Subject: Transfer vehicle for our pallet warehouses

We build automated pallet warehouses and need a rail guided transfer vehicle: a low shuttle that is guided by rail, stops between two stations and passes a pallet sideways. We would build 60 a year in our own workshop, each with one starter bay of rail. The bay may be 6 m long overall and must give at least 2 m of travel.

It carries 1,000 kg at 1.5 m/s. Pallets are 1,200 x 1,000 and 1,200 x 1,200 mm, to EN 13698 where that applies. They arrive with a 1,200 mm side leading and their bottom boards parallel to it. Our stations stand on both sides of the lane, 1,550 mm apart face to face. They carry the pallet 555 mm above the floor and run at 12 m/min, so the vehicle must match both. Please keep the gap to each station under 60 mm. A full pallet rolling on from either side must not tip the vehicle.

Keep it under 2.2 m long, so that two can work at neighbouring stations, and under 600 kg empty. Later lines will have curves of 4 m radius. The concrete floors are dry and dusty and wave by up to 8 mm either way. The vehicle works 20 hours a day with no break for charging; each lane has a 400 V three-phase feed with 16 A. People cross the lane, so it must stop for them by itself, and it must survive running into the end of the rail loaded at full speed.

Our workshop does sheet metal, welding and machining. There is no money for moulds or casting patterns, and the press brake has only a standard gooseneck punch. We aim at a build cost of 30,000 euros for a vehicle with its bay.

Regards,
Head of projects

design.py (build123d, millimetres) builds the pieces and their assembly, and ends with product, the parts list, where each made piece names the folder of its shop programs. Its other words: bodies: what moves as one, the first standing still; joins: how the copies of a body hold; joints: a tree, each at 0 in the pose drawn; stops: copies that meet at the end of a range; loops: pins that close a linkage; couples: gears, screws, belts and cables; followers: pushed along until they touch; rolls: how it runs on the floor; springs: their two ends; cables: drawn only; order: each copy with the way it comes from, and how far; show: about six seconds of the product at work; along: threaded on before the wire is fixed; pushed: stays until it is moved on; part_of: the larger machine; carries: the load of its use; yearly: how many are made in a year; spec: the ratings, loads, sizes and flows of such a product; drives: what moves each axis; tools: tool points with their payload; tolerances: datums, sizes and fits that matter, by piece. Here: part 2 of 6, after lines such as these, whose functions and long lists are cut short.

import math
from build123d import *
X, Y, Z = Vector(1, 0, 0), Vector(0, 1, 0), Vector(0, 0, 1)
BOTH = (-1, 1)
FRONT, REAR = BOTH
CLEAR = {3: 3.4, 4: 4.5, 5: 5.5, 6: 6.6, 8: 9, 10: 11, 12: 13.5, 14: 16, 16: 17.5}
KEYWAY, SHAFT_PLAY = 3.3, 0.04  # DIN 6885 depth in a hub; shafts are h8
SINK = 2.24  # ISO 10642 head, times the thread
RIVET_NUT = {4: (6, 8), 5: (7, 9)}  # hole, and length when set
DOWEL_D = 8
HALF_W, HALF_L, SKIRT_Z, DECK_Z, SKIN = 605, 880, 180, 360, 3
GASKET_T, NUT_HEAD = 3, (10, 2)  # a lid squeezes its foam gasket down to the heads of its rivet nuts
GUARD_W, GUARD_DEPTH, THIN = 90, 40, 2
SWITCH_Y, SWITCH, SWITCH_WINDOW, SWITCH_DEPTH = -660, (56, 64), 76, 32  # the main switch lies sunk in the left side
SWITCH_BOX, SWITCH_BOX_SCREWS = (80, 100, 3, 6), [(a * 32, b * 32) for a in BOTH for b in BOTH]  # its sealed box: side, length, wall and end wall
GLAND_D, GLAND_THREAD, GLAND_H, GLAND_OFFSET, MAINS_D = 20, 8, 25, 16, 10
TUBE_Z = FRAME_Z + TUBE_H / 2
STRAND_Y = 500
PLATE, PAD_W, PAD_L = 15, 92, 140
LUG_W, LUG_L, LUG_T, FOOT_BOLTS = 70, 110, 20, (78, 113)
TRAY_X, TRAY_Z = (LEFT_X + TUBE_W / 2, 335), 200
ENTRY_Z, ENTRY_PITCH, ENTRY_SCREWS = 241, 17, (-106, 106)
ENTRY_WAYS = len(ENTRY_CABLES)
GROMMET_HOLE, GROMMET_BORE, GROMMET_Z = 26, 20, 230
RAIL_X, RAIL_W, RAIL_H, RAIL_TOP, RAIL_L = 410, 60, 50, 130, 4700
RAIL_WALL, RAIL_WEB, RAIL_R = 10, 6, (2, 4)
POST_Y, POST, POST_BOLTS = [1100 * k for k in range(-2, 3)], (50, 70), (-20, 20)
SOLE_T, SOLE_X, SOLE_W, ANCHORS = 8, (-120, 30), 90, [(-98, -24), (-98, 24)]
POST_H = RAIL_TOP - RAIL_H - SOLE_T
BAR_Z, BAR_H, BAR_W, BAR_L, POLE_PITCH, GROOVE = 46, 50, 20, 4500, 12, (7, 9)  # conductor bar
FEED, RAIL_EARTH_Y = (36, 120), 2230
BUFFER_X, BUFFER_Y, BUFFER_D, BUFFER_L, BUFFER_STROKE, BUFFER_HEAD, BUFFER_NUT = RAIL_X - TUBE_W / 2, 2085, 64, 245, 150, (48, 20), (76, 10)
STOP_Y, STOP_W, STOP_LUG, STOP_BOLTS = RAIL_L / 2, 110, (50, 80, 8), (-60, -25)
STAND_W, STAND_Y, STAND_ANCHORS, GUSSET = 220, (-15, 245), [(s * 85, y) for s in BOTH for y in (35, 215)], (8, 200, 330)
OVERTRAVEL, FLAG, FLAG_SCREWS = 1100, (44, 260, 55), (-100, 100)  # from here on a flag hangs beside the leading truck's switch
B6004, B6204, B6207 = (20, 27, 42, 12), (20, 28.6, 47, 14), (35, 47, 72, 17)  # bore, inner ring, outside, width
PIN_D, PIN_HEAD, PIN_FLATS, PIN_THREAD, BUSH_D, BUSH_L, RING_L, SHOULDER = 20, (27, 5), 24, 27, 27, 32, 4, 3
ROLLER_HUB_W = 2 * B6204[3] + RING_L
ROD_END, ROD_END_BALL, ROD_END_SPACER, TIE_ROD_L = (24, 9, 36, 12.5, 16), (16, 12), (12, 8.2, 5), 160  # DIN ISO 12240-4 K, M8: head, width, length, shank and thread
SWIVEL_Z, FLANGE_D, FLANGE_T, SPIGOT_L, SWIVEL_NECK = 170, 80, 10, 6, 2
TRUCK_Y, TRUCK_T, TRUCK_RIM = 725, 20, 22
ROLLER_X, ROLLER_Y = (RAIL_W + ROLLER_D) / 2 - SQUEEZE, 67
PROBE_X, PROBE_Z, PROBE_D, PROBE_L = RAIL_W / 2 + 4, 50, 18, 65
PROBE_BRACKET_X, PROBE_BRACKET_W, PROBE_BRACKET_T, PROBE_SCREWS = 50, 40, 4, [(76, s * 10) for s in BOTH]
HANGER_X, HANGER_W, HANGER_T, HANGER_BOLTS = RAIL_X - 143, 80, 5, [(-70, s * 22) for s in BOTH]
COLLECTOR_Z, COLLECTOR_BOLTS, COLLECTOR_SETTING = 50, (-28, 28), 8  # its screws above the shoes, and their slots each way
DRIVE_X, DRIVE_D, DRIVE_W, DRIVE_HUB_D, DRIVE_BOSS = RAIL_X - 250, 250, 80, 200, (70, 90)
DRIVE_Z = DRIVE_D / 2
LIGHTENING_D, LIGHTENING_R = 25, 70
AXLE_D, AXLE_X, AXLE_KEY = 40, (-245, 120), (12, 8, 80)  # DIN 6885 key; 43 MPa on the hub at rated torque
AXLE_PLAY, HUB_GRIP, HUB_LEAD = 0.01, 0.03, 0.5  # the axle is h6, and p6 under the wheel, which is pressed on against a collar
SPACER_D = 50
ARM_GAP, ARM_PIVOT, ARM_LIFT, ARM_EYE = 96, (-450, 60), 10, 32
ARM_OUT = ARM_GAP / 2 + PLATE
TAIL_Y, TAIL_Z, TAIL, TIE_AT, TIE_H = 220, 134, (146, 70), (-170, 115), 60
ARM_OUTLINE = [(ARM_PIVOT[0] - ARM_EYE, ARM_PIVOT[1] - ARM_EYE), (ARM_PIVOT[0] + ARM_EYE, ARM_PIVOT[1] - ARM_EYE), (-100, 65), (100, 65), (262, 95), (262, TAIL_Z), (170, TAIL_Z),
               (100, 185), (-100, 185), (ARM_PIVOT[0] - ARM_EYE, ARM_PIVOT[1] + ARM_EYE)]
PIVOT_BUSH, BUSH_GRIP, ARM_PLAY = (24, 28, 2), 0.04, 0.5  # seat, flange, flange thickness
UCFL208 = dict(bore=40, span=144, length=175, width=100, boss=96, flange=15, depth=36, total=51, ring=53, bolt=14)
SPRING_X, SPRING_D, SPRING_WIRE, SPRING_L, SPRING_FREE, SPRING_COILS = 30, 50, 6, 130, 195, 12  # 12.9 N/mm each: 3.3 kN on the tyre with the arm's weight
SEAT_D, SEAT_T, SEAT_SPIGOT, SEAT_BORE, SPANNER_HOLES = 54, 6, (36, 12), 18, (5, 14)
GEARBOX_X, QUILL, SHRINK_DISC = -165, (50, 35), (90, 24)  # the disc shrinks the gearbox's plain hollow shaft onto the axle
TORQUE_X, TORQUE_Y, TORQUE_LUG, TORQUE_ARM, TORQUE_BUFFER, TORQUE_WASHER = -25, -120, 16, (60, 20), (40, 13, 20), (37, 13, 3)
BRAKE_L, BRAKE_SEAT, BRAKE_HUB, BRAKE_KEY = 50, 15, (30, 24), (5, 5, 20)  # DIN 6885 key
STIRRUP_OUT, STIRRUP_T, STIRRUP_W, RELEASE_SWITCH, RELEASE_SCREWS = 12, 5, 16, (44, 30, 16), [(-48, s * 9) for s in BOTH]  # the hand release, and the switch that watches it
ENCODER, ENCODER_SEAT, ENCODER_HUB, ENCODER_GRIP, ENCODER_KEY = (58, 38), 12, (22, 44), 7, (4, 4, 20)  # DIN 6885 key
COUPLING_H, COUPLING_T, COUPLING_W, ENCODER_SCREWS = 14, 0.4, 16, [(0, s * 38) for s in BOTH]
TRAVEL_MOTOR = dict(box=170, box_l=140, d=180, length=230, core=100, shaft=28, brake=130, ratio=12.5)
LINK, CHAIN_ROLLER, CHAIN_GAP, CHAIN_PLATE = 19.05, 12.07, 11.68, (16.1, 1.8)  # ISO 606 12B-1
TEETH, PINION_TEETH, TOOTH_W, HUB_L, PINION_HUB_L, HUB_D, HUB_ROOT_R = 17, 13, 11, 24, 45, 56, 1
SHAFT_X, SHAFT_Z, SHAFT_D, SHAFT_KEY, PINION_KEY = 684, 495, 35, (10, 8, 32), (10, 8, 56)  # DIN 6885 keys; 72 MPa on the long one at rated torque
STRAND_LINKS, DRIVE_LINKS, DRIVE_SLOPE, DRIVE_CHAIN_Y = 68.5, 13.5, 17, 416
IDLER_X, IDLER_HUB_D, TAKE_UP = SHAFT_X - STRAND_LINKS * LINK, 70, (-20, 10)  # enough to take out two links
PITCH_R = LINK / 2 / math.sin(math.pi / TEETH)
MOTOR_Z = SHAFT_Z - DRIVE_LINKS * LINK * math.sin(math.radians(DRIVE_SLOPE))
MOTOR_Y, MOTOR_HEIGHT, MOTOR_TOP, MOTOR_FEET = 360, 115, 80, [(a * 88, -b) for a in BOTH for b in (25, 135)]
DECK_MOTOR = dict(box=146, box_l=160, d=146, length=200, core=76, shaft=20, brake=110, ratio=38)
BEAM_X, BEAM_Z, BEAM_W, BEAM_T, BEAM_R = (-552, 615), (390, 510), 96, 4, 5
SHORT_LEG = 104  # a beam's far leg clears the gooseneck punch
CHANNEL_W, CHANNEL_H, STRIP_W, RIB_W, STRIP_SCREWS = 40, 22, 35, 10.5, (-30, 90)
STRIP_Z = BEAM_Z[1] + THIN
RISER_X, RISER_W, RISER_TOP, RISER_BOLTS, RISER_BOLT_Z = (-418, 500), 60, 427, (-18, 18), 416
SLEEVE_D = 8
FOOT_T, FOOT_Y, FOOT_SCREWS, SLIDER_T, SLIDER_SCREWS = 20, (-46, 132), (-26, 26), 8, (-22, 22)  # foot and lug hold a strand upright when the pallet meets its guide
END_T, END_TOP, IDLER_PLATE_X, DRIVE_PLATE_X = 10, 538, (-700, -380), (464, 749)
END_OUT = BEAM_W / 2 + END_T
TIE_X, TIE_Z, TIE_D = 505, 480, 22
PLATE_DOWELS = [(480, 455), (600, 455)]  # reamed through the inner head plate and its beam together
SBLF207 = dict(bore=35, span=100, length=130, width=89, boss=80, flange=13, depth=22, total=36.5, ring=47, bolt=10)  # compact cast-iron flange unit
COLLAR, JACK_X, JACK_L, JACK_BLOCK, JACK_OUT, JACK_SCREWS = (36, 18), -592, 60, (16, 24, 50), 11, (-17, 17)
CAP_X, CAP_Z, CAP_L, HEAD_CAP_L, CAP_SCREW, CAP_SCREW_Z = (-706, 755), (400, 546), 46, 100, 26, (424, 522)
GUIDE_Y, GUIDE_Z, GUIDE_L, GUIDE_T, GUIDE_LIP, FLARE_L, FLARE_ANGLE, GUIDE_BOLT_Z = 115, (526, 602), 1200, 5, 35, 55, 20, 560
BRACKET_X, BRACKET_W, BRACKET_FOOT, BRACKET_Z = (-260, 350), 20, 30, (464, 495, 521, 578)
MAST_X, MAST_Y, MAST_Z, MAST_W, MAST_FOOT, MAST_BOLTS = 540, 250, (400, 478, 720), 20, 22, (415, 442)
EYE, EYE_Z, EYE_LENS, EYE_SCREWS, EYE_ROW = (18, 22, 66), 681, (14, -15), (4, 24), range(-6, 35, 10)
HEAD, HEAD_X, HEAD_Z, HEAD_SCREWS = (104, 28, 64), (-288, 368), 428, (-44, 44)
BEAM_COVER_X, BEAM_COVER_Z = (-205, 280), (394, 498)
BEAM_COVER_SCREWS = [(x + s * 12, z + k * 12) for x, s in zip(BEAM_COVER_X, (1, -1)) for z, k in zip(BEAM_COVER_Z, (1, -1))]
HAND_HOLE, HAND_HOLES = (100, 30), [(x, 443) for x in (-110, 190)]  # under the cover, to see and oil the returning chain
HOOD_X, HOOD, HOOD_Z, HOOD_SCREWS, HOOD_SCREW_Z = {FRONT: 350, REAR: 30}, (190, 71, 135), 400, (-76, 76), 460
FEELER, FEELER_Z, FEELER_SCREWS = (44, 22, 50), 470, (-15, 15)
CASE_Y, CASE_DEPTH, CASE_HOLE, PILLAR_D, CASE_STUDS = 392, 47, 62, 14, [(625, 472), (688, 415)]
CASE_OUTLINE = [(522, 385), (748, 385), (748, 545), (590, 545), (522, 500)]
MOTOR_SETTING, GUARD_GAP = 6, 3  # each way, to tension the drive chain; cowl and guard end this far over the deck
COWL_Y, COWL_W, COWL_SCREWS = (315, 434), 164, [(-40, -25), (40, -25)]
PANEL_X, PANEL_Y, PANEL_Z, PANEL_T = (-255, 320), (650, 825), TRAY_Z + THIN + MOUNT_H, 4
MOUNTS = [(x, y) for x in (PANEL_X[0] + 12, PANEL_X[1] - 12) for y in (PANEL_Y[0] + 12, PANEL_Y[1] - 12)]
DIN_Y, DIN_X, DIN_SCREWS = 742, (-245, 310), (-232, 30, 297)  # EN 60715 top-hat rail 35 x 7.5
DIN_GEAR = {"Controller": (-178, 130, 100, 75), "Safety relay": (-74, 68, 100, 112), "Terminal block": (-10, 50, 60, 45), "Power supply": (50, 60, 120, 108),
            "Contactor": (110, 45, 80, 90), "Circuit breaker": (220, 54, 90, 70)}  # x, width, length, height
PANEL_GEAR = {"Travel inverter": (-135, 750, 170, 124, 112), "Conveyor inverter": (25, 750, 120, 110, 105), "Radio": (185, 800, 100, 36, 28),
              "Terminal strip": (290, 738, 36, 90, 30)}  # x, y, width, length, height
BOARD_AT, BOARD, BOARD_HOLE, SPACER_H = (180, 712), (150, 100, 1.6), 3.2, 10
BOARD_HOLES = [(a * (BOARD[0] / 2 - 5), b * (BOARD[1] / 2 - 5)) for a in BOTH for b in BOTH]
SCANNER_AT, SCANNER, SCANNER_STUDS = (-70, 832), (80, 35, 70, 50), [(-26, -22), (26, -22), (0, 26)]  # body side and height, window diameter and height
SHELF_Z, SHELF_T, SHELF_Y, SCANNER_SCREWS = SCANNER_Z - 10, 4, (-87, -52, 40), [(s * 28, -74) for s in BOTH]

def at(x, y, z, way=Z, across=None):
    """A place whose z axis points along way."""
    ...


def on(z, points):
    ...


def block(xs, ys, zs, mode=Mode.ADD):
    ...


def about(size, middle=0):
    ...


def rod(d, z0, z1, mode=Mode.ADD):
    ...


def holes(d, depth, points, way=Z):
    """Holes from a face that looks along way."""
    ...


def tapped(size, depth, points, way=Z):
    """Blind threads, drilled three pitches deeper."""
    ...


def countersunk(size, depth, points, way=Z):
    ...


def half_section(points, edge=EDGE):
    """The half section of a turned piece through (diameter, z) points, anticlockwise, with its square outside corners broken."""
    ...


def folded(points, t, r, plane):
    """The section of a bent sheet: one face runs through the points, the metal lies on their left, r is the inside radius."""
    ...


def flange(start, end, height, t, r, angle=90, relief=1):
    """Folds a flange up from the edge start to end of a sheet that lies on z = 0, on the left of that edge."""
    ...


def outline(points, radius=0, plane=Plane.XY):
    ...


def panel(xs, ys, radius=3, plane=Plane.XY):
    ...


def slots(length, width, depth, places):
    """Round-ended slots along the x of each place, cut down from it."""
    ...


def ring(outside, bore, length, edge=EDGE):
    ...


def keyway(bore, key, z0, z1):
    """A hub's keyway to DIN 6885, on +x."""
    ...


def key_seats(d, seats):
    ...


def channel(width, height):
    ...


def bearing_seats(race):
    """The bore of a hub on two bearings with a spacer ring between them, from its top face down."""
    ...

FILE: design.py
def make_switch_bracket():
    """Hangs between a truck's outer rollers."""
    top, t = SWIVEL_Z - TRUCK_T, PROBE_BRACKET_T
    with BuildPart() as bracket:
        extrude(folded([(ROLLER_X + TRUCK_RIM, top), (PROBE_BRACKET_X, top), (PROBE_BRACKET_X, PROBE_Z - PROBE_D)], t, t, Plane.XZ), PROBE_BRACKET_W / 2, both=True)
        holes(CLEAR[6], t, on(top, PROBE_SCREWS))
        holes(PROBE_D + 0.5, t, [(PROBE_BRACKET_X, 0, PROBE_Z)], -X)
    return bracket.part


def make_collector_bracket():
    """Hangs from the front truck, so that the collector follows the rail; its slots set the height."""
    z, end = BAR_Z + COLLECTOR_Z, RAIL_X + HANGER_BOLTS[0][0] + 15
    with BuildPart() as bracket:
        extrude(folded([(HANGER_X, z - 25), (HANGER_X, SWIVEL_Z), (end, SWIVEL_Z)], HANGER_T, 6, Plane.XZ), HANGER_W / 2, both=True)
        holes(CLEAR[8], HANGER_T, [(RAIL_X + x, y, SWIVEL_Z + HANGER_T) for x, y in HANGER_BOLTS])
        slots(CLEAR[6] + 2 * COLLECTOR_SETTING, CLEAR[6], HANGER_T, [at(HANGER_X, y, z, X, Z) for y in COLLECTOR_BOLTS])
    return bracket.part


# ---- Travel drive ----

def make_arm_cheek():
    with BuildPart() as cheek:
        extrude(outline(ARM_OUTLINE, 8), PLATE)
        holes(PIVOT_BUSH[0], PLATE, on(PLATE, [ARM_PIVOT]))
        holes(58, PLATE, [(0, DRIVE_Z, PLATE)])
        holes(UCFL208["bolt"], PLATE, [(y, DRIVE_Z, PLATE) for y in about(UCFL208["span"])])
    return cheek.part


def make_arm_tie():
    with BuildPart() as tie:
        extrude(panel(about(ARM_GAP), about(TIE_H), 2), PLATE)
    return tie.part


def make_arm_tail():
    with BuildPart() as tail:
        extrude(panel(about(TAIL[0]), about(TAIL[1]), 6), PLATE)
        holes(SEAT_BORE, PLATE, [(s * SPRING_X, 0, PLATE) for s in BOTH])
    return tail.part


def cup_section(bore):
    spigot, high = SEAT_SPIGOT
    return half_section([(bore, -SEAT_T), (SEAT_D, -SEAT_T), (SEAT_D, 0), (spigot, 0), (spigot, high), (bore, high)])


def make_spring_seat():
    with BuildPart() as seat:
        revolve(cup_section(SEAT_BORE), Axis.Z)
    return seat.part


def make_spring_adjuster():
    """Turned on its rod with a pin spanner."""
    with BuildPart() as adjuster:
        revolve(cup_section(12), Axis.Z)
        with PolarLocations(SPANNER_HOLES[1], 4, 45):
            Hole(SPANNER_HOLES[0] / 2)
    return adjuster.part


def make_preload_spring():
    return ring(SPRING_D, SPRING_D - 2 * SPRING_WIRE, SPRING_L, 0)


AXLE_SEATS = [(AXLE_KEY, 0)]
AXLE_COLLAR = DRIVE_BOSS[1] / 2, ARM_OUT + 2  # from the wheel's hub to a bearing's inner ring


def make_drive_axle():
    d, seat, (hub, bearing) = AXLE_D - AXLE_PLAY, AXLE_D + HUB_GRIP, AXLE_COLLAR
    with BuildPart() as axle:
        revolve(half_section([(0, AXLE_X[0]), (d, AXLE_X[0]), (d, -hub - HUB_LEAD), (seat, -hub), (seat, hub), (SPACER_D, hub), (SPACER_D, bearing), (d, bearing), (d, AXLE_X[1]),
                              (0, AXLE_X[1])]), Axis.Z)
        key_seats(seat, AXLE_SEATS)
    return axle.part


def make_axle_spacer():
    return ring(SPACER_D, AXLE_D + 0.2, AXLE_COLLAR[1] - AXLE_COLLAR[0])


def make_torque_arm():
    """Welded to the left cheek; the gearbox's lug floats over it between two rubber buffers."""
    w, t = TORQUE_ARM
    with BuildPart() as arm:
        extrude(panel((-w / 2, -GEARBOX_X - TORQUE_X - ARM_OUT), about(w)), -t)
        holes(CLEAR[12], t, [(0, 0, 0)])
    return arm.part


# ---- Conveyor ----

def tooth_gap(teeth):
    """The gap on +x, to ISO 606: tip radius, seat centre and radius, flank radius, and on its +y side the end of the seat, the flank's centre and a point past the tip."""
    pitch_r, seat_r, flank_r = LINK / 2 / math.sin(math.pi / teeth), 0.51 * CHAIN_ROLLER, 0.12 * CHAIN_ROLLER * (teeth + 2)
    centre, out = Vector(pitch_r, 0), (-X).rotate(Axis.Z, -(125 - 90 / teeth) / 2)
    flank = centre + out * (seat_r + flank_r)
    return round(pitch_r + 4.4, 1), centre, seat_r, flank_r, centre + out * seat_r, flank, flank - out.rotate(Axis.Z, math.degrees(10.5 / flank_r)) * flank_r


def tooth_gaps(teeth):
    _, centre, seat_r, flank_r, seat, _, tip = tooth_gap(teeth)
    with BuildSketch(mode=Mode.PRIVATE) as gap:
        with BuildLine():
            ThreePointArc((seat.X, -seat.Y), centre - X * seat_r, seat)
            RadiusArc(seat, tip, -flank_r)
            Polyline(tip, (tip.X + 5, 0), (tip.X, -tip.Y))
            RadiusArc((tip.X, -tip.Y), (seat.X, -seat.Y), -flank_r)
        make_face()
    with BuildSketch(Plane.XY.offset(-TOOTH_W / 2)) as gaps:
        with PolarLocations(0, teeth):
            add(gap.sketch)
    return gaps.sketch


def tooth_rim(teeth):
    tip, w = 2 * tooth_gap(teeth)[0], TOOTH_W / 2
    return [(tip - 8, -w), (tip, 1.5 - w), (tip, w - 1.5), (tip - 8, w)]


def hub_roots(sprocket, hub_d):
    return [edge for edge in sprocket.edges().filter_by(GeomType.CIRCLE) if math.isclose(edge.radius, hub_d / 2) and math.isclose(abs(edge.arc_center.Z), TOOTH_W / 2)]


def keyed_sprocket(teeth, hub):
    w = TOOTH_W / 2
    with BuildPart() as sprocket:
        revolve(half_section([(SHAFT_D, -w), *tooth_rim(teeth), (HUB_D, w), (HUB_D, w + hub), (SHAFT_D, w + hub)]), Axis.Z)
        fillet(hub_roots(sprocket, HUB_D), HUB_ROOT_R)
        extrude(tooth_gaps(teeth), TOOTH_W, mode=Mode.SUBTRACT)
        keyway(SHAFT_D, SHAFT_KEY, -w, w + hub)
        holes(8, HUB_D / 2, [(-HUB_D / 2, 0, w + HUB_L / 2)], -X)
    return sprocket.part


def make_head_sprocket():
    return keyed_sprocket(TEETH, HUB_L)


def make_drive_sprocket():
    return keyed_sprocket(PINION_TEETH, PINION_HUB_L)


def make_idler_sprocket():
    w, h = TOOTH_W / 2, ROLLER_HUB_W / 2
    with BuildPart() as sprocket:
        revolve(half_section([(IDLER_HUB_D, -h), (IDLER_HUB_D, -w), *tooth_rim(TEETH), (IDLER_HUB_D, w), (IDLER_HUB_D, h), *bearing_seats(B6204)]), Axis.Z)
        fillet(hub_roots(sprocket, IDLER_HUB_D), HUB_ROOT_R)
        extrude(tooth_gaps(TEETH), TOOTH_W, mode=Mode.SUBTRACT)
    return sprocket.part


SHAFT_END = STRAND_Y + END_OUT - 1
SHAFT_KEYS, PINION_KEY_Y = [end * (STRAND_Y + HUB_L / 2) for end in BOTH], DRIVE_CHAIN_Y - PINION_HUB_L / 2
SHAFT_SEATS = [*((SHAFT_KEY, y) for y in SHAFT_KEYS), (PINION_KEY, PINION_KEY_Y)]


def make_cross_shaft():
    d = SHAFT_D - SHAFT_PLAY
    with BuildPart() as shaft:
        revolve(half_section([(0, -SHAFT_END), (d, -SHAFT_END), (d, SHAFT_END), (0, SHAFT_END)]), Axis.Z)
        key_seats(d, SHAFT_SEATS)
    return shaft.part


def strand_beam(end):
    w, (low, top) = BEAM_W / 2, BEAM_Z
    with BuildPart() as beam:
        extrude(folded([(w, top - SHORT_LEG), (w, top), (-w, top), (-w, low)], BEAM_T, BEAM_R, Plane.YZ.offset(BEAM_X[0])), BEAM_X[1] - BEAM_X[0], dir=X)
        holes(CLEAR[10], BEAM_W, [(x + k, w, RISER_BOLT_Z) for x in RISER_X for k in RISER_BOLTS] + [(s * TIE_X, w, TIE_Z) for s in BOTH], Y)
        holes(CLEAR[6], BEAM_T, [(x, 0, top) for x in STRIP_SCREWS])
        holes(CLEAR[10], BEAM_T, [(x, end * w, TIE_Z) for x in BRACKET_X], end * Y)
        holes(RIVET_NUT[5][0], BEAM_T, [(HOOD_X[end] + x, -end * w, HOOD_SCREW_Z) for x in HOOD_SCREWS], -end * Y)
        holes(DOWEL_D, BEAM_T, [(x, -end * w, z) for x, z in PLATE_DOWELS], -end * Y)
        holes(4, BEAM_T, [(HOOD_X[end] + x, -end * w, FEELER_Z) for x in FEELER_SCREWS], -end * Y)
        if end == FRONT:
            holes(4, BEAM_T, [(x + k, -w, HEAD_Z) for x in HEAD_X for k in HEAD_SCREWS] + [(x, -w, z) for x, z in BEAM_COVER_SCREWS], -Y)
            slots(*HAND_HOLE, BEAM_T, [at(x, -w, z, -Y) for x, z in HAND_HOLES])
    return beam.part


def make_near_beam():
    return strand_beam(FRONT)


def make_far_beam():
    return strand_beam(REAR)


def make_beam_cover():
    with BuildPart() as cover:
        extrude(panel(BEAM_COVER_X, BEAM_COVER_Z), THIN)
        holes(CLEAR[4], THIN, on(THIN, BEAM_COVER_SCREWS))
    return cover.part


def make_strip_channel():
    with BuildPart() as track:
        extrude(Pos(BEAM_X[0] + 5) * channel(CHANNEL_W, CHANNEL_H), BEAM_X[1] - BEAM_X[0] - 10, dir=X)
        holes(CLEAR[8], THIN, [(x, 0, THIN) for x in STRIP_SCREWS])
    return track.part


def strip_profile():
    rib, w = round(SHAFT_Z + PITCH_R - CHAIN_ROLLER / 2 - STRIP_Z, 1) - 0.1, STRIP_W / 2
    half = [(w - 2, 0), (w, 2), (w, rib - 2.6), (RIB_W / 2, rib - 2.6), (RIB_W / 2, rib)]
    return half + [(-y, z) for y, z in half[::-1]]


def make_wear_strip():
    with BuildPart() as strip:
        extrude(outline(strip_profile(), plane=Plane.YZ.offset(BEAM_X[0])), BEAM_X[1] - BEAM_X[0], dir=X)
        tapped(6, 18, [(x, 0, 0) for x in STRIP_SCREWS], -Z)  # held at the middle only, free to grow
    return strip.part


def make_riser():
    w, high = BEAM_W / 2 - BEAM_T, RISER_TOP - DECK_Z - FOOT_T
    with BuildPart() as riser:
        block(about(RISER_W), (-w, w), (0, high))
        for s in BOTH:
            tapped(10, 21, [(x, s * w, RISER_BOLT_Z - DECK_Z - FOOT_T) for x in RISER_BOLTS], s * Y)
        tapped(8, 18, [(0, y, 0) for y in FOOT_SCREWS], -Z)
        tapped(6, 15, [(0, y, high) for y in SLIDER_SCREWS])
    return riser.part


def make_riser_foot():
    with BuildPart() as foot:
        extrude(panel(about(LUG_W), FOOT_Y, 6), FOOT_T)
        holes(CLEAR[12], FOOT_T, [(0, y, FOOT_T) for y in FOOT_BOLTS])
        countersunk(8, FOOT_T, [(0, y, 0) for y in FOOT_SCREWS], -Z)
    return foot.part


def make_return_slider():
    with BuildPart() as slider:
        extrude(panel(about(RISER_W), about(66), 5), SLIDER_T)
        holes(SLEEVE_D + 0.2, SLIDER_T, [(0, y, SLIDER_T) for y in SLIDER_SCREWS])
    return slider.part


def make_beam_tie():
    length = BEAM_W - 2 * BEAM_T
    with BuildPart() as tie:
        revolve(half_section([(0, 0), (TIE_D, 0), (TIE_D, length), (0, length)]), Axis.Z)
        tapped(10, 21, [(0, 0, length)])
        tapped(10, 21, [(0, 0, 0)], -Z)
    return tie.part


def end_plate_holes(side):
    """What the plates at both ends of a strand share: riser and tie bolts, sensor post and end cap."""
    riser, cap = RISER_X[side > 0], CAP_X[side > 0] - side * CAP_SCREW
    holes(CLEAR[10], END_T, on(END_T / 2, [(riser + k, RISER_BOLT_Z) for k in RISER_BOLTS] + [(side * TIE_X, TIE_Z)]))
    holes(6, END_T, on(END_T / 2, [(side * MAST_X, z) for z in MAST_BOLTS] + [(cap, z) for z in CAP_SCREW_Z]))


def make_idler_plate():
    with BuildPart() as plate:
        extrude(panel(IDLER_PLATE_X, (BEAM_Z[0], END_TOP), 6), END_T / 2, both=True)
        end_plate_holes(-1)
        slots(TAKE_UP[1] - TAKE_UP[0] + PIN_D, PIN_D + 0.4, END_T, [at(IDLER_X + sum(TAKE_UP) / 2, SHAFT_Z, END_T / 2)])
        holes(6, END_T, [(JACK_X + JACK_BLOCK[0] / 2, SHAFT_Z + z, END_T / 2) for z in JACK_SCREWS])
    return plate.part


def make_head_plate():
    """A strand's inner one is dowelled to the beam and carries the shaft's bearing, 47 from the drive chain."""
    with BuildPart() as plate:
        extrude(panel(DRIVE_PLATE_X, (BEAM_Z[0], END_TOP), 6), END_T / 2, both=True)
        end_plate_holes(1)
        holes(46, END_T, [(SHAFT_X, SHAFT_Z, END_T / 2)])
        holes(SBLF207["bolt"], END_T, [(x, SHAFT_Z, END_T / 2) for x in about(SBLF207["span"], SHAFT_X)])
        holes(6, END_T, on(END_T / 2, CASE_STUDS))
        holes(DOWEL_D, END_T, on(END_T / 2, PLATE_DOWELS))
    return plate.part


def make_take_up_collar():
    return ring(COLLAR[0], PIN_D + 0.2, COLLAR[1])


def make_take_up_block():
    thick, high, long = JACK_BLOCK
    with BuildPart() as jack:
        block((0, thick), about(long), (0, high))
        holes(10, thick, [(thick, 0, JACK_OUT)], X)
        holes(CLEAR[6], high, [(thick / 2, y, high) for y in JACK_SCREWS])
    return jack.part


def strand_cap(outer_leg):
    w, high = END_OUT + THIN, CAP_Z[1] - CAP_Z[0]
    with BuildPart() as cap:
        extrude(folded([(-outer_leg, -w), (0, -w), (0, w), (-CAP_L, w)], THIN, THIN, Plane.XY), high, dir=Z)
        fillet([edge for edge in cap.edges().filter_by(Axis.Y) if edge.center().X < -CAP_SCREW], 6)
        holes(CLEAR[6], 2 * w, [(-CAP_SCREW, w, z - CAP_Z[0]) for z in CAP_SCREW_Z], Y)
    return cap.part


def make_end_cap():
    return strand_cap(CAP_L)


def make_head_cap():
    """Its long leg covers the end of the cross shaft."""
    return strand_cap(HEAD_CAP_L)


GUIDE_BOLTS = (-TIE_X, *BRACKET_X, TIE_X)


def side_guide(end):
    """Lies with its guiding face on z = 0; y is the height, and lip and flared ends turn away from the pallet."""
    x, low, top = GUIDE_L / 2, GUIDE_Z[0], GUIDE_Z[1] - GUIDE_T - BEAM_R
    with BuildPart() as guide:
        extrude(panel((-x, x), (low, top), 0), GUIDE_T)
        flange((x, top), (-x, top), GUIDE_LIP, GUIDE_T, BEAM_R, relief=GUIDE_T)
        flange((x, low), (x, top - GUIDE_T), FLARE_L, GUIDE_T, BEAM_R, FLARE_ANGLE, 0)
        flange((-x, top - GUIDE_T), (-x, low), FLARE_L, GUIDE_T, BEAM_R, FLARE_ANGLE, 0)
        countersunk(6, GUIDE_T, [(-end * k, GUIDE_BOLT_Z, 0) for k in GUIDE_BOLTS], -Z)
    return guide.part


def make_near_guide():
    return side_guide(FRONT)


def make_far_guide():
    return side_guide(REAR)


def guide_bracket(root):
    """A knee cut from plate, from a face of the strand at root to the back of the guide."""
    low, under, over, top = BRACKET_Z
    foot, near, far = root + BRACKET_FOOT, GUIDE_Y + GUIDE_T, GUIDE_Y + GUIDE_T + BRACKET_W
    with BuildPart() as bracket:
        extrude(outline([(root, low), (foot, low), (foot, under), (far, under), (far, top), (near, top), (near, over), (root, over)], 3, Plane.YZ), BRACKET_W / 2, both=True)
        holes(CLEAR[10], BRACKET_FOOT, [(0, foot, TIE_Z)], Y)
        holes(6, BRACKET_W, [(0, near, GUIDE_BOLT_Z)], -Y)
    return bracket.part


def make_guide_bracket():
    return guide_bracket(BEAM_W / 2)


def make_guide_end_bracket():
    return guide_bracket(END_OUT)


def make_sensor_post():
    low, step, top = MAST_Z
    foot, out = END_OUT + MAST_FOOT, MAST_Y + MAST_W
    with BuildPart() as post:
        extrude(outline([(END_OUT, low), (foot, low), (foot, step - MAST_W), (out, step - MAST_W), (out, top), (MAST_Y, top), (MAST_Y, step), (END_OUT, step)], 3, Plane.YZ),
                MAST_W / 2, both=True)
        holes(CLEAR[6], MAST_FOOT, [(0, foot, z) for z in MAST_BOLTS], Y)
        tapped(3, 10, [(0, MAST_Y, EYE_Z + z) for z in EYE_ROW], -Y)
    return post.part


def make_sensor_hood():
    """Lies with its face on z = 0 and is open below; it stands on two pillars."""
    w, deep, high = HOOD[0] / 2 - 2 * THIN, HOOD[1], HOOD[2] - 2 * THIN
    rim = [(w, 0), (w, high), (-w, high), (-w, 0)]
    with BuildPart() as hood:
        extrude(outline(rim), THIN)
        for start, stop in zip(rim, rim[1:]):
            flange(start, stop, deep, THIN, THIN)
        holes(CLEAR[5], THIN, [(x, HOOD_SCREW_Z - HOOD_Z, THIN) for x in HOOD_SCREWS])
        holes(16, THIN, [(0, HOOD[2], deep - FEELER[1] / 2 - 3)], Y)
    return hood.part


def make_chain_guard():
    """Lies with its face on z = 0; y is the height. It is open only toward the motor's cowl, and a lip closes the slot under it."""
    rim = [(-x, z) for x, z in CASE_OUTLINE][::-1]
    left, low = rim[-1][0], rim[-1][1] - 2 * THIN
    with BuildPart() as guard:
        extrude(outline(rim), THIN)
        for start, stop in zip(rim, [*rim[1:-1], (left - 2 * THIN - 1, rim[-1][1])]):
            flange(start, stop, CASE_DEPTH, THIN, THIN)
        extrude(folded([(left - 4 * THIN, low), (left - THIN, low), (left - THIN, DECK_Z + GUARD_GAP)], THIN, THIN, Plane.XY.offset(3 * THIN)), CASE_DEPTH - 3 * THIN, dir=Z)
        holes(CASE_HOLE, THIN, [(-SHAFT_X, SHAFT_Z, THIN)])
        holes(CLEAR[6], THIN, [(-x, z, THIN) for x, z in CASE_STUDS])
    return guard.part


def make_guard_pillar():
    return ring(PILLAR_D, CLEAR[6], STRAND_Y - END_OUT - CASE_Y - THIN)


def make_hood_pillar():
    return ring(PILLAR_D, 7, HOOD[1] - THIN)


def make_sprocket_cowl():
    """Lies with its top on z = 0. Its right leg, its back wall and a wing of that reach down to the deck; slots let it stand against the chain guard wherever the motor is set."""
    out, front, back, guard = COWL_W / 2, COWL_Y[0] - MOTOR_Y, COWL_Y[1] - MOTOR_Y, CASE_Y - MOTOR_Y - 1
    w, l, drop = out - 2 * THIN, back - 2 * THIN, round(MOTOR_Z + MOTOR_TOP + THIN - DECK_Z - GUARD_GAP)
    with BuildPart() as cowl:
        extrude(outline([(-w, front), (out, front), (out, l), (-out, l), (-out, guard + SKIN), (-w, guard + SKIN)]), THIN)
        flange((-w, guard), (-w, front), drop, THIN, THIN, relief=0)
        flange((w, l), (-w, l), drop, THIN, THIN)
        extrude(folded([(out, front), (out, back), (w - THIN, back)], THIN, THIN, Plane.XY.offset(drop)), drop - 3 * THIN, dir=-Z)
        slots(CLEAR[6] + 2 * MOTOR_SETTING, CLEAR[6], THIN, [at(x, y, THIN) for x, y in COWL_SCREWS])
    return cowl.part


# ---- Electrical bays ----

def gear_screws(name):
    x, y, w, l, _ = PANEL_GEAR[name]
    return [(x + s * (w / 2 + 6), y) if w > 90 and l < 50 else (x, y + s * (l / 2 + 6)) for s in BOTH]


def mounting_panel(end, threads):
    with BuildPart() as plate:
        extrude(panel(PANEL_X, [end * y for y in PANEL_Y], 6), PANEL_T)
        holes(CLEAR[6], PANEL_T, [(x, end * y, PANEL_T) for x, y in MOUNTS])
        for size, points in threads.items():
            holes(size, PANEL_T, on(PANEL_T, points))
    return plate.part


def make_control_panel():
    return mounting_panel(FRONT, {4: [(x, -DIN_Y) for x in DIN_SCREWS]})


def make_drive_panel():
    return mounting_panel(REAR, {4: [p for name in PANEL_GEAR for p in gear_screws(name)], 3: [(BOARD_AT[0] + x, BOARD_AT[1] + y) for x, y in BOARD_HOLES]})


def make_scanner_bracket():
    """Screwed to a tray from below, so that a scanner comes off without opening the bay."""
    back, web, front = SHELF_Y
    with BuildPart() as bracket:
        extrude(folded([(front, SHELF_Z), (web, SHELF_Z), (web, TRAY_Z), (back, TRAY_Z)], SHELF_T, SHELF_T, Plane.YZ), SCANNER[0] / 2, both=True)
        holes(CLEAR[5], SHELF_T, on(TRAY_Z, SCANNER_SCREWS))
        holes(CLEAR[5], SHELF_T, on(SHELF_Z, SCANNER_STUDS))
    return bracket.part


def make_interface_board():
    with BuildPart() as board:
        block(about(BOARD[0]), about(BOARD[1]), (0, BOARD[2]))
        holes(BOARD_HOLE, BOARD[2], on(BOARD[2], BOARD_HOLES))
    return board.part


# ---- Guide rail ----

FLAG_Y = OVERTRAVEL + TRUCK_Y + FLAG[1] / 2


def make_guide_rail():
    with BuildPart() as rail:
        with BuildSketch(Plane.XZ):
            RectangleRounded(RAIL_W, RAIL_H, RAIL_R[0])
            RectangleRounded(RAIL_W - 2 * RAIL_WEB, RAIL_H - 2 * RAIL_WALL, RAIL_R[1], mode=Mode.SUBTRACT)
        extrude(amount=RAIL_L / 2, both=True)
        holes(8, RAIL_WALL, [(0, y + k, -RAIL_H / 2) for y in POST_Y for k in POST_BOLTS], -Z)
        holes(8, RAIL_WALL, [(0, s * (STOP_Y + k), RAIL_H / 2) for s in BOTH for k in STOP_BOLTS])
        holes(4, RAIL_WALL, [(0, s * FLAG_Y + k, -RAIL_H / 2) for s in BOTH for k in FLAG_SCREWS], -Z)
        holes(6, RAIL_WALL, [(0, RAIL_EARTH_Y, RAIL_H / 2)])
    return rail.part


def make_rail_post():
    with BuildPart() as post:
        block(about(POST[0]), about(POST[1]), (0, POST_H))
        holes(CLEAR[8], POST_H, [(0, y, POST_H) for y in POST_BOLTS])
        tapped(5, 12, [(-POST[0] / 2, 0, BAR_Z - SOLE_T)], -X)
    return post.part


def make_rail_sole():
    with BuildPart() as sole:
        extrude(panel(SOLE_X, about(SOLE_W), 8), SOLE_T)
        holes(CLEAR[12], SOLE_T, on(SOLE_T, ANCHORS))
        countersunk(8, SOLE_T, [(0, y, 0) for y in POST_BOLTS], -Z)
    return sole.part


def make_overtravel_flag():
    """An angle under the rail, flush with its outer side."""
    w, long, high = FLAG
    with BuildPart() as flag:
        extrude(folded([(RAIL_W / 2, -high), (RAIL_W / 2, 0), (RAIL_W / 2 - w, 0)], SKIN, SKIN, Plane.XZ), long / 2, both=True)
        holes(CLEAR[4], SKIN, [(0, y, 0) for y in FLAG_SCREWS])
    return flag.part


def make_stop_base():
    with BuildPart() as base:
        extrude(panel(about(STAND_W), STAND_Y, 8), PLATE)
        holes(CLEAR[16], PLATE, on(PLATE, STAND_ANCHORS))
    return base.part


def make_stop_block():
    """The upright of an end stop; y is the height."""
    with BuildPart() as stop:
        extrude(panel(about(STOP_W), (PLATE, DECK_Z)), -PLATE)
        holes(BUFFER_D + 0.5, PLATE, [(0, TUBE_Z, 0)])
    return stop.part


def make_stop_gusset():
    t, foot, high = GUSSET
    with BuildPart() as gusset:
        extrude(outline([(0, 0), (foot, 0), (foot, 20), (20, high), (0, high)], 3), t / 2, both=True)
    return gusset.part


def make_stop_lug():
    """Lines the stand up with the rail; the anchors take the blow."""
    w, l, t = STOP_LUG
    with BuildPart() as lug:
        extrude(panel(about(w), (-l, 0)), t)
        holes(CLEAR[8], t, [(0, y, t) for y in STOP_BOLTS])
    return lug.part


# ---- Bought parts ----

FLATS = {5: 8, 6: 10, 8: 13, 10: 16, 12: 18, 14: 21, 16: 24}
HEX_HEAD = {6: 4, 8: 5.3, 10: 6.4, 12: 7.5, 14: 8.8}
NUT_H = {5: 4.7, 6: 5.2, 8: 6.8, 10: 8.4, 12: 10.8, 16: 14.8}
CAP_HEAD = {3: 5.5, 4: 7, 5: 8.5, 6: 10, 8: 13, 10: 16, 12: 18}
BUTTON_HEAD = {3: 5.7, 4: 7.6, 5: 9.5, 6: 10.5, 8: 14}
WASHER = {6: (6.4, 12, 1.6), 8: (8.4, 16, 1.6), 10: (10.5, 20, 2), 12: (13, 24, 2.5), 16: (17, 30, 3)}


def hexagon(flats, z0, z1, mode=Mode.ADD):
    with BuildSketch(Plane.XY.offset(z0)) as shape:
        RegularPolygon(flats / 2, 6, major_radius=False)
    extrude(shape.sketch, z1 - z0, mode=mode)


def fastener(name):
    """A standard screw, nut or washer by its name, such as ISO4762 M6x16."""
    kind, size = name.split()
    d, length = [int(n) for n in size[1:].split("x")] + [0] * ("x" not in size)
    heads = {"ISO4762": lambda: [(CAP_HEAD[d], 0), (CAP_HEAD[d], d), (0, d)],
             "ISO7380": lambda: [(BUTTON_HEAD[d], 0), (0.9 * BUTTON_HEAD[d], 0.22 * d), (0.75 * d, 0.55 * d), (0, 0.55 * d)]}
    with BuildPart() as part:
        if kind in heads:
            head = heads[kind]()
            revolve(half_section([(0, -length), (d, -length), (d, 0), *head], 0), Axis.Z)
            hexagon(0.6 * d, head[-1][1] * 0.45, head[-1][1], Mode.SUBTRACT)
        elif kind == "ISO10642":
            revolve(half_section([(0, -length), (d, -length), (d, (1 - SINK) * d / 2), (SINK * d, 0), (0, 0)], 0), Axis.Z)
            hexagon(0.6 * d, -0.35 * d, 0, Mode.SUBTRACT)
        elif kind == "ISO4017":
            rod(d, -length, 0)
            hexagon(FLATS[d], 0, HEX_HEAD[d])
        elif kind in ("ISO4026", "ROD"):
            revolve(half_section([(0, -length), (d - 1.2, -length), (d, 0.6 - length), (d, 0), (0, 0)], 0), Axis.Z)
        elif kind == "ISO7089":
            rod(WASHER[d][1], 0, WASHER[d][2])
            rod(WASHER[d][0], 0, WASHER[d][2], Mode.SUBTRACT)
        else:
            hexagon(FLATS[d], 0, d / 2 if kind == "ISO4035" else NUT_H[d])
            if kind == "ISO7040":
                rod(0.9 * FLATS[d], 0, NUT_H[d] + 0.3 * d)
            rod(d, 0, 2 * d, Mode.SUBTRACT)
    return part.part


def dowel(length):
    with BuildPart() as pin:
        revolve(half_section([(0, 0), (DOWEL_D, 0), (DOWEL_D, length), (0, length)], 0.8), Axis.Z)
    return pin.part


def wheel_centre(d, race):
    w = race[3] + RING_L / 2
    with BuildPart() as hub:
        revolve(half_section([(d, -w), (d, w), *bearing_seats(race)]), Axis.Z)
    return hub.part


def make_drive_hub():
    boss, b, w = DRIVE_BOSS[0], DRIVE_BOSS[1] / 2, DRIVE_W / 2
    with BuildPart() as hub:
        revolve(half_section([(AXLE_D, -b), (boss, -b), (boss, -w), (DRIVE_HUB_D, -w), (DRIVE_HUB_D, w), (boss, w), (boss, b), (AXLE_D, b)], 1), Axis.Z)
        with PolarLocations(LIGHTENING_R, 10):
            Hole(LIGHTENING_D / 2)
        keyway(AXLE_D, AXLE_KEY, -b, b)
    return hub.part


def tyre(d, hub, width, shoulder):
    """The polyurethane that the wheel's maker casts and cures on its centre."""
    w = width / 2
    with BuildPart() as tread:
        revolve(half_section([(hub, -w), (d - 2 * shoulder, -w), (d, shoulder - w), (d, w - shoulder), (d - 2 * shoulder, w), (hub, w)]), Axis.Z)
    return tread.part


def inner_ring(sizes):
    return ring(sizes[1], sizes[0], sizes[3], 0)


def outer_ring(sizes):
    return ring(sizes[2], sizes[1] + 0.6, sizes[3], 0)


def rivet_nut(size):  # its flush head and the bulge behind the sheet are left off
    with BuildPart() as nut:
        rod(RIVET_NUT[size][0], -RIVET_NUT[size][1], 0)
        rod(size, -RIVET_NUT[size][1], 0, Mode.SUBTRACT)
    return nut.part

def make_lid_nut():  # the bulge behind the sheet is left off
    with BuildPart() as nut:
        rod(RIVET_NUT[5][0], -RIVET_NUT[5][1], 0)
        rod(NUT_HEAD[0], 0, NUT_HEAD[1])
        rod(5, -RIVET_NUT[5][1], NUT_HEAD[1], Mode.SUBTRACT)
    return nut.part


def make_switch_nut():
    with BuildPart() as nut:
        hexagon(24, 0, 4)
        rod(PROBE_D, 0, 4, Mode.SUBTRACT)
    return nut.part


def make_rod_end():
    """Its shank points along x."""
    head, wide, long, shank, deep = ROD_END
    with BuildPart() as eye:
        rod(head, *about(wide))
        with Locations(at(0, 0, 0, X)):
            rod(wide - 1, 0, head / 2 + 2)
            rod(shank, head / 2 + 2, long)
            rod(8, long - deep, long, Mode.SUBTRACT)
        Sphere(ROD_END_BALL[0] / 2 + 0.05, mode=Mode.SUBTRACT)
    return eye.part


def make_rod_end_ball():
    d, wide = ROD_END_BALL
    with BuildPart() as ball:
        Sphere(d / 2)
        rod(d + 2, *about(wide), Mode.INTERSECT)
        rod(8.02, *about(wide), Mode.SUBTRACT)
    return ball.part


def make_flange_nut():
    with BuildPart() as nut:
        rod(26, 0, 3)
        hexagon(FLATS[12], 3, 16)
        rod(12, 0, 16, Mode.SUBTRACT)
    return nut.part


def slotted_nut(outside, bore, high):
    with BuildPart() as nut:
        rod(outside, 0, high)
        rod(bore, 0, high, Mode.SUBTRACT)
        with PolarLocations(outside / 2, 4):
            Box(4, 5, 2 * high, mode=Mode.SUBTRACT)
    return nut.part


def make_pivot_bush():
    outside, (collar, t) = PIVOT_BUSH[0] + BUSH_GRIP, PIVOT_BUSH[1:]
    with BuildPart() as bush:
        revolve(half_section([(PIN_D, -PLATE + 1), (outside, -PLATE + 1), (outside, 0), (collar, 0), (collar, t), (PIN_D, t)], 0.3), Axis.Z)
    return bush.part


def parallel_key(sizes):
    with BuildPart() as key:
        with BuildSketch():
            SlotOverall(sizes[2], sizes[0])
        extrude(amount=sizes[1])
    return key.part


def flange_unit(unit):
    """The oval housing and outer ring of a two-bolt flange bearing."""
    tip, waist = (unit["length"] - unit["span"]) / 2, unit["width"] / 2
    lean = math.asin((waist - tip) / (unit["span"] / 2))
    side = [(unit["span"] / 2 + tip * math.sin(lean), tip * math.cos(lean)), (waist * math.sin(lean), waist * math.cos(lean))]
    half = side + [(-x, y) for x, y in side[::-1]]
    with BuildPart() as housing:
        with BuildSketch():
            Polygon(*half, *[(-x, -y) for x, y in half], align=None)
            Circle(waist)
            with GridLocations(unit["span"], 0, 2, 1):
                Circle(tip)
        extrude(amount=unit["flange"])
        rod(unit["boss"], 0, unit["depth"])
        holes(unit["ring"] + 0.2, unit["depth"], [(0, 0, unit["depth"])])
        holes(unit["ring"] + 8.2, unit["depth"] - 11.8, [(0, 0, unit["depth"] - 5.9)])
        holes(CLEAR[unit["bolt"]], unit["flange"], [(x, 0, unit["flange"]) for x in about(unit["span"])])
    return housing.part


def insert_ring(unit):
    with BuildPart() as inner:
        rod(unit["ring"], 2, unit["total"])
        rod(unit["ring"] + 8, 6, unit["depth"] - 6)
        rod(unit["bore"], 0, unit["total"], Mode.SUBTRACT)
        holes(6, unit["ring"] / 2, [(0, unit["ring"] / 2, unit["total"] - 6)], Y)
    return inner.part


# A gearmotor lies along z, its output face on z = 0 and its tail toward -z. Gear teeth and windings are not drawn
JOURNAL, WALL, CARRIER = 60, 20, 100


def gearbox_room(motor):
    rod(motor["box"] - 24, -WALL, WALL - motor["box_l"], Mode.SUBTRACT)
    rod(JOURNAL + 0.1, 0, -WALL, Mode.SUBTRACT)
    rod(motor["shaft"] + 0.1, -WALL, -motor["box_l"], Mode.SUBTRACT)


def make_travel_gearbox():
    motor = TRAVEL_MOTOR
    with BuildPart() as box:
        rod(motor["box"], -motor["box_l"], 0)
        chamfer(box.edges().filter_by(GeomType.CIRCLE), 4)
        extrude(panel((TORQUE_Y + TORQUE_X, -60), (2 * TORQUE_X, 0), 12, Plane.XZ), TORQUE_LUG / 2, both=True)
        holes(CLEAR[14], TORQUE_LUG, [(TORQUE_Y, TORQUE_LUG / 2, TORQUE_X)], Y)
        gearbox_room(motor)
    return box.part


def make_conveyor_gearbox():
    motor = DECK_MOTOR
    with BuildPart() as box:
        extrude(panel(about(motor["box"]), (-MOTOR_HEIGHT, MOTOR_TOP), 14), -motor["box_l"])
        block(about(206), (-MOTOR_HEIGHT, 18 - MOTOR_HEIGHT), (-motor["box_l"], 0))
        holes(CLEAR[10], 18, [(x, 18 - MOTOR_HEIGHT, z) for x, z in MOTOR_FEET], Y)
        holes(6, 13, [(x, MOTOR_TOP, z) for x, z in COWL_SCREWS], Y)
        gearbox_room(motor)
    return box.part


def planet_carrier(motor):
    rod(JOURNAL + 8, 0.1, 5)
    rod(JOURNAL, -WALL - 0.1, 0.1)
    rod(motor["box"] - 30, -WALL - 0.1, -CARRIER - 15)
    rod(motor["shaft"] + 2, -CARRIER + 12, -CARRIER - 15, Mode.SUBTRACT)


def make_travel_output():
    with BuildPart() as output:
        planet_carrier(TRAVEL_MOTOR)
        rod(QUILL[0], 0, QUILL[1])
        rod(AXLE_D, QUILL[1], AXLE_X[0] - GEARBOX_X, Mode.SUBTRACT)
    return output.part


def make_shrink_disc():
    d, w = SHRINK_DISC
    with BuildPart() as disc:
        revolve(half_section([(QUILL[0], 0), (d, 0), (d, w), (QUILL[0], w)]), Axis.Z)
        with BuildSketch(Plane.XY.offset(w)), PolarLocations((d + QUILL[0]) / 4, 8):
            RegularPolygon(FLATS[6] / 2, 6, major_radius=False)
        extrude(amount=HEX_HEAD[6])
    return disc.part


def make_conveyor_output():
    with BuildPart() as output:
        planet_carrier(DECK_MOTOR)
        rod(SHAFT_D - SHAFT_PLAY, 0, DRIVE_CHAIN_Y - MOTOR_Y + 10)
        key_seats(SHAFT_D - SHAFT_PLAY, [(PINION_KEY, PINION_KEY_Y - MOTOR_Y)])
    return output.part


def motor_ends(motor):
    """Where the stator, the brake and the encoder's coupling begin, and where the encoder ends."""
    tail = -motor["box_l"] - motor["length"]
    return -motor["box_l"], tail, tail - BRAKE_L, tail - BRAKE_L - COUPLING_H - ENCODER[1]


def brake_screws(motor):
    return [tuple((Y * (motor["brake"] / 2 - 11)).rotate(Axis.Z, 30 + 120 * k))[:2] for k in range(3)]


def stator(motor):
    nose, tail = motor_ends(motor)[:2]
    with BuildPart() as frame:
        with BuildSketch(Plane.XY.offset(nose)):
            Circle(motor["d"] / 2 - 12)
            with PolarLocations(motor["d"] / 2 - 8, 20):
                Rectangle(15, 4)
        extrude(amount=tail - nose)
        rod(motor["d"], nose, nose - 14)
        rod(motor["d"], tail, tail + 55)
        extrude(panel((motor["d"] / 2 - 20, motor["d"] / 2 + 45), about(90), 6, Plane.XY.offset(nose - 30)), -95)  # terminal box
        rod(motor["core"] + 0.8, nose - 35, tail + 50, Mode.SUBTRACT)
        rod(motor["shaft"] + 0.1, nose, tail, Mode.SUBTRACT)
        holes(6, 14, on(tail, brake_screws(motor)), -Z)
    return frame.part


def brake_key_place(motor):
    return at(BRAKE_SEAT / 2 - 3, 0, motor_ends(motor)[1] - BRAKE_HUB[1] / 2, X, Z)


def encoder_key_place(motor):
    return at(2.5 - ENCODER_SEAT / 2, 0, motor_ends(motor)[2] - ENCODER_HUB[1] / 2, -X, Z)


def rotor(motor):
    """Its tail steps down to a keyed seat for the brake's hub and a keyed stub for the encoder."""
    nose, tail, back, end = motor_ends(motor)
    with BuildPart() as shaft:
        rod(motor["shaft"], 11 - CARRIER, tail)
        rod(motor["core"], nose - 35.2, tail + 50.2)
        rod(BRAKE_SEAT, tail, back)
        rod(ENCODER_SEAT, back, end + 8)
        slots(BRAKE_KEY[2], BRAKE_KEY[0], 3, [brake_key_place(motor) * Pos(0, 0, 3)])
        slots(ENCODER_KEY[2], ENCODER_KEY[0], 2.5, [encoder_key_place(motor) * Pos(0, 0, 2.5)])
    return shaft.part


def brake(motor, hand_release=False):
    _, nose, tail, _ = motor_ends(motor)
    r, middle = motor["brake"] / 2, (nose + tail) / 2
    with BuildPart() as body:
        rod(2 * r, nose, tail)
        chamfer(body.edges().sort_by(Axis.Z)[0], 4)
        if hand_release:  # a stirrup and lever, reached under the left side; drawn fast to the brake
            out, side = -r - STIRRUP_OUT, r + STIRRUP_T - 1
            extrude(folded([(8, side), (out, side), (out, -side), (8, -side)], STIRRUP_T, 20, Plane.XY.offset(middle)), STIRRUP_W / 2, both=True)
            with Locations(at(out + 2, 0, middle, -X)):
                rod(8, 0, 110)
                rod(22, 110, 150)
            holes(3, 10, on(tail, RELEASE_SCREWS), -Z)
        rod(2 * r - 40, nose, nose - 9, Mode.SUBTRACT)
        rod(BRAKE_HUB[0] + 2, nose, nose - BRAKE_HUB[1] - 0.5, Mode.SUBTRACT)
        rod(BRAKE_SEAT + 1, nose, tail, Mode.SUBTRACT)
        holes(CLEAR[6], BRAKE_L, on(nose, brake_screws(motor)))
        holes(3, 10, on(tail, ENCODER_SCREWS), -Z)
    return body.part


RELEASE_X = -TRAVEL_MOTOR["brake"] / 2 - STIRRUP_OUT + STIRRUP_T / 2


def make_release_switch():
    """Lies on the brake's back. The stirrup, pulled 0.5 toward it, meets the plunger and forces the contact open."""
    long, wide, thick = RELEASE_SWITCH
    with BuildPart() as switch:
        extrude(panel((RELEASE_X - 10, RELEASE_X - 10 + long), about(wide), 2), -thick)
        with Locations((RELEASE_X, 0)):
            rod(STIRRUP_T, 0, (BRAKE_L - STIRRUP_W) / 2 - 0.5)
        holes(CLEAR[3], thick, on(0, RELEASE_SCREWS))
    return switch.part


def brake_disc(motor):
    nose = motor_ends(motor)[1]
    with BuildPart() as disc:
        rod(motor["brake"] - 44, nose - 0.3, nose - 8.7)
        rod(BRAKE_HUB[0], nose - 0.3, nose - BRAKE_HUB[1])
        rod(BRAKE_SEAT, nose, nose - BRAKE_HUB[1], Mode.SUBTRACT)
        block((0, BRAKE_SEAT / 2 + 2.3), about(BRAKE_KEY[0]), (nose, nose - BRAKE_HUB[1]), Mode.SUBTRACT)
    return disc.part


def encoder(motor):
    tail = motor_ends(motor)[3]
    with BuildPart() as body:
        rod(ENCODER[0], tail + ENCODER[1], tail)
        rod(ENCODER_HUB[0] + 0.2, tail + ENCODER[1], tail + 5, Mode.SUBTRACT)
    return body.part


def make_encoder_coupling():  # its slits are left off
    leg, foot = ENCODER[0] / 2 + 2, ENCODER_SCREWS[1][1] + 6
    with BuildPart() as coupling:
        extrude(folded([(-foot, 0), (-leg, 0), (-leg, COUPLING_H - COUPLING_T), (leg, COUPLING_H - COUPLING_T), (leg, 0), (foot, 0)], COUPLING_T, 1, Plane.YZ), COUPLING_W / 2, both=True)
        rod(ENCODER[0] - 8, COUPLING_H - COUPLING_T, COUPLING_H)
        rod(ENCODER_HUB[0] + 4, 0, COUPLING_H, Mode.SUBTRACT)
        holes(CLEAR[3], COUPLING_T, on(COUPLING_T, ENCODER_SCREWS))
    return coupling.part


def make_encoder_hub():
    d, length = ENCODER_HUB
    with BuildPart() as hub:
        revolve(half_section([(ENCODER_SEAT, 0), (d, 0), (d, length), (ENCODER_SEAT, length)]), Axis.Z)
        holes(4, d / 2, [(d / 2, 0, ENCODER_GRIP)], X)
        block((-ENCODER_SEAT / 2 - 1.8, 0), about(ENCODER_KEY[0]), (0, length), Mode.SUBTRACT)
    return hub.part


def roller_chain(teeth, links, lead=0):
    """A closed straight-plate chain round two equal sprockets, one at the origin and the other toward -x; one roller lies lead degrees past +y."""
    r, span, (high, thick) = LINK / 2 / math.sin(math.pi / teeth), links * LINK, CHAIN_PLATE
    runs = [k + lead * teeth / 360 for k in range(round(teeth / 2 + links))]
    half = [Vector(0, r).rotate(Axis.Z, -360 / teeth * u) if u <= teeth / 2 else Vector((teeth / 2 - u) * LINK, -r) for u in runs]
    pins = half + [Vector(-span, 0) - p for p in half]
    with BuildPart() as chain:
        for s in BOTH:
            with BuildSketch(Plane.XY.offset(s * CHAIN_GAP / 2)):
                with Locations((-span / 2, 0)):
                    SlotCenterToCenter(span, 2 * r + high)
                    SlotCenterToCenter(span, 2 * r - high, mode=Mode.SUBTRACT)
            extrude(amount=s * thick)
        with Locations(*pins):
            Cylinder(CHAIN_ROLLER / 2, CHAIN_GAP)
        with Locations(*[Location((a + b) / 2 + Z * s * (CHAIN_GAP / 2 + 1.5 * thick), math.degrees(math.atan2((b - a).Y, (b - a).X))) for a, b in zip(pins[::2], pins[1::2]) for s in BOTH]):
            Box(LINK + 11, high - 4, thick)
    return chain.part


def case(w, l, h, screws=(), size=0, threaded=False):
    """A plain housing on z = 0, with holes for its screws."""
    with BuildPart() as body:
        extrude(panel(about(w), about(l), 3), h)
        if screws:
            holes(size if threaded else CLEAR[size], h, on(h, screws))
    return body.part


def din_device(name):
    _, w, l, h = DIN_GEAR[name]
    with BuildPart() as device:
        block(about(w), about(l), (4, h - 15))
        block(about(w), about(45), (h - 15, h))
        block(about(w), about(35.2), (6.4, 7.5), Mode.SUBTRACT)
        block(about(w), about(33), (4, 6.4), Mode.SUBTRACT)
    return device.part


def make_din_rail():
    with BuildPart() as rail:
        extrude(outline([(-17.5, 7.5), (-17.5, 6.5), (-13.5, 6.5), (-13.5, 0), (13.5, 0), (13.5, 6.5), (17.5, 6.5), (17.5, 7.5), (12.5, 7.5), (12.5, 1), (-12.5, 1), (-12.5, 7.5)],
                        plane=Plane.YZ.offset(DIN_X[0])), DIN_X[1] - DIN_X[0], dir=X)
        holes(CLEAR[5], 1, [(x, 0, 1) for x in DIN_SCREWS])
    return rail.part


def panel_device(name):
    x, y, w, l, h = PANEL_GEAR[name]
    ears = [(a - x, b - y) for a, b in gear_screws(name)]
    with BuildPart() as device:
        extrude(panel(about(w), about(l), 3), h)
        with Locations(*on(1.5, ears)):
            Box(13, 13, 3)
        holes(CLEAR[5], 3, on(3, ears))
        if "inverter" in name:
            with Locations((0, 0, h)):
                Box(w * 0.5, l * 0.5, 8)  # keypad
    return device.part


def panel_fitting(head):
    """A fitting for a 22 mm panel hole, with this (diameter, z) outline in front of the panel."""
    with BuildPart() as fitting:
        revolve(half_section([(0, -34), (22, -34), (22, 0), *head, (0, head[-1][1])], 0), Axis.Z)
    return fitting.part


def make_switch_handle():
    with BuildPart() as handle:
        rod(22, -16, 0)
        extrude(panel(about(48), about(48), 5), 6)
        rod(36, 6, 14)
        extrude(panel(about(44), about(11), 4, Plane.XY.offset(14)), 14)
    return handle.part


def make_main_switch():
    with BuildPart() as switch:
        extrude(panel(about(SWITCH[0]), about(SWITCH[0]), 4), SWITCH[1])
        holes(22, 16, [(0, 0, 0)], -Z)
    return switch.part


def make_switch_box():  # its gasket is not drawn
    """Open toward the well, and screwed to it from outside."""
    side, long, wall, end = SWITCH_BOX
    with BuildPart() as box:
        extrude(panel(about(side), about(side), 6), long)
        with BuildSketch() as room:
            Rectangle(side - 2 * wall, side - 2 * wall)
            chamfer(room.vertices(), 17)
        extrude(amount=long - end, mode=Mode.SUBTRACT)
        holes(4, 12, on(0, SWITCH_BOX_SCREWS), -Z)
        holes(GLAND_D, end, [(s * GLAND_OFFSET, 0, long) for s in BOTH])
    return box.part


def make_cable_gland():
    with BuildPart() as gland:
        revolve(half_section([(MAINS_D, -GLAND_THREAD), (GLAND_D, -GLAND_THREAD), (GLAND_D, GLAND_H - 3), (GLAND_D - 4, GLAND_H), (MAINS_D, GLAND_H)], 0), Axis.Z)
        hexagon(GLAND_D + 4, 0, 5)
        hexagon(GLAND_D + 4, 11, GLAND_H - 4)
        rod(MAINS_D, 0, GLAND_H, Mode.SUBTRACT)
    return gland.part


def grommet(wall, cables):
    """Pierced for these cables, each with its diameter and place."""
    with BuildPart() as seal:
        revolve(half_section([(0, -wall - 2), (GROMMET_HOLE, -wall - 2), (28.5, -wall), (GROMMET_HOLE, -wall), (GROMMET_HOLE, 0), (31, 0), (31, 2), (0, 2)], 0), Axis.Z)
        for d, x, y in cables:
            holes(d, wall + 4, [(x, y, 2)])
    return seal.part


ENTRY_X = [ENTRY_PITCH * (k - (ENTRY_WAYS - 1) / 2) for k in range(ENTRY_WAYS)]
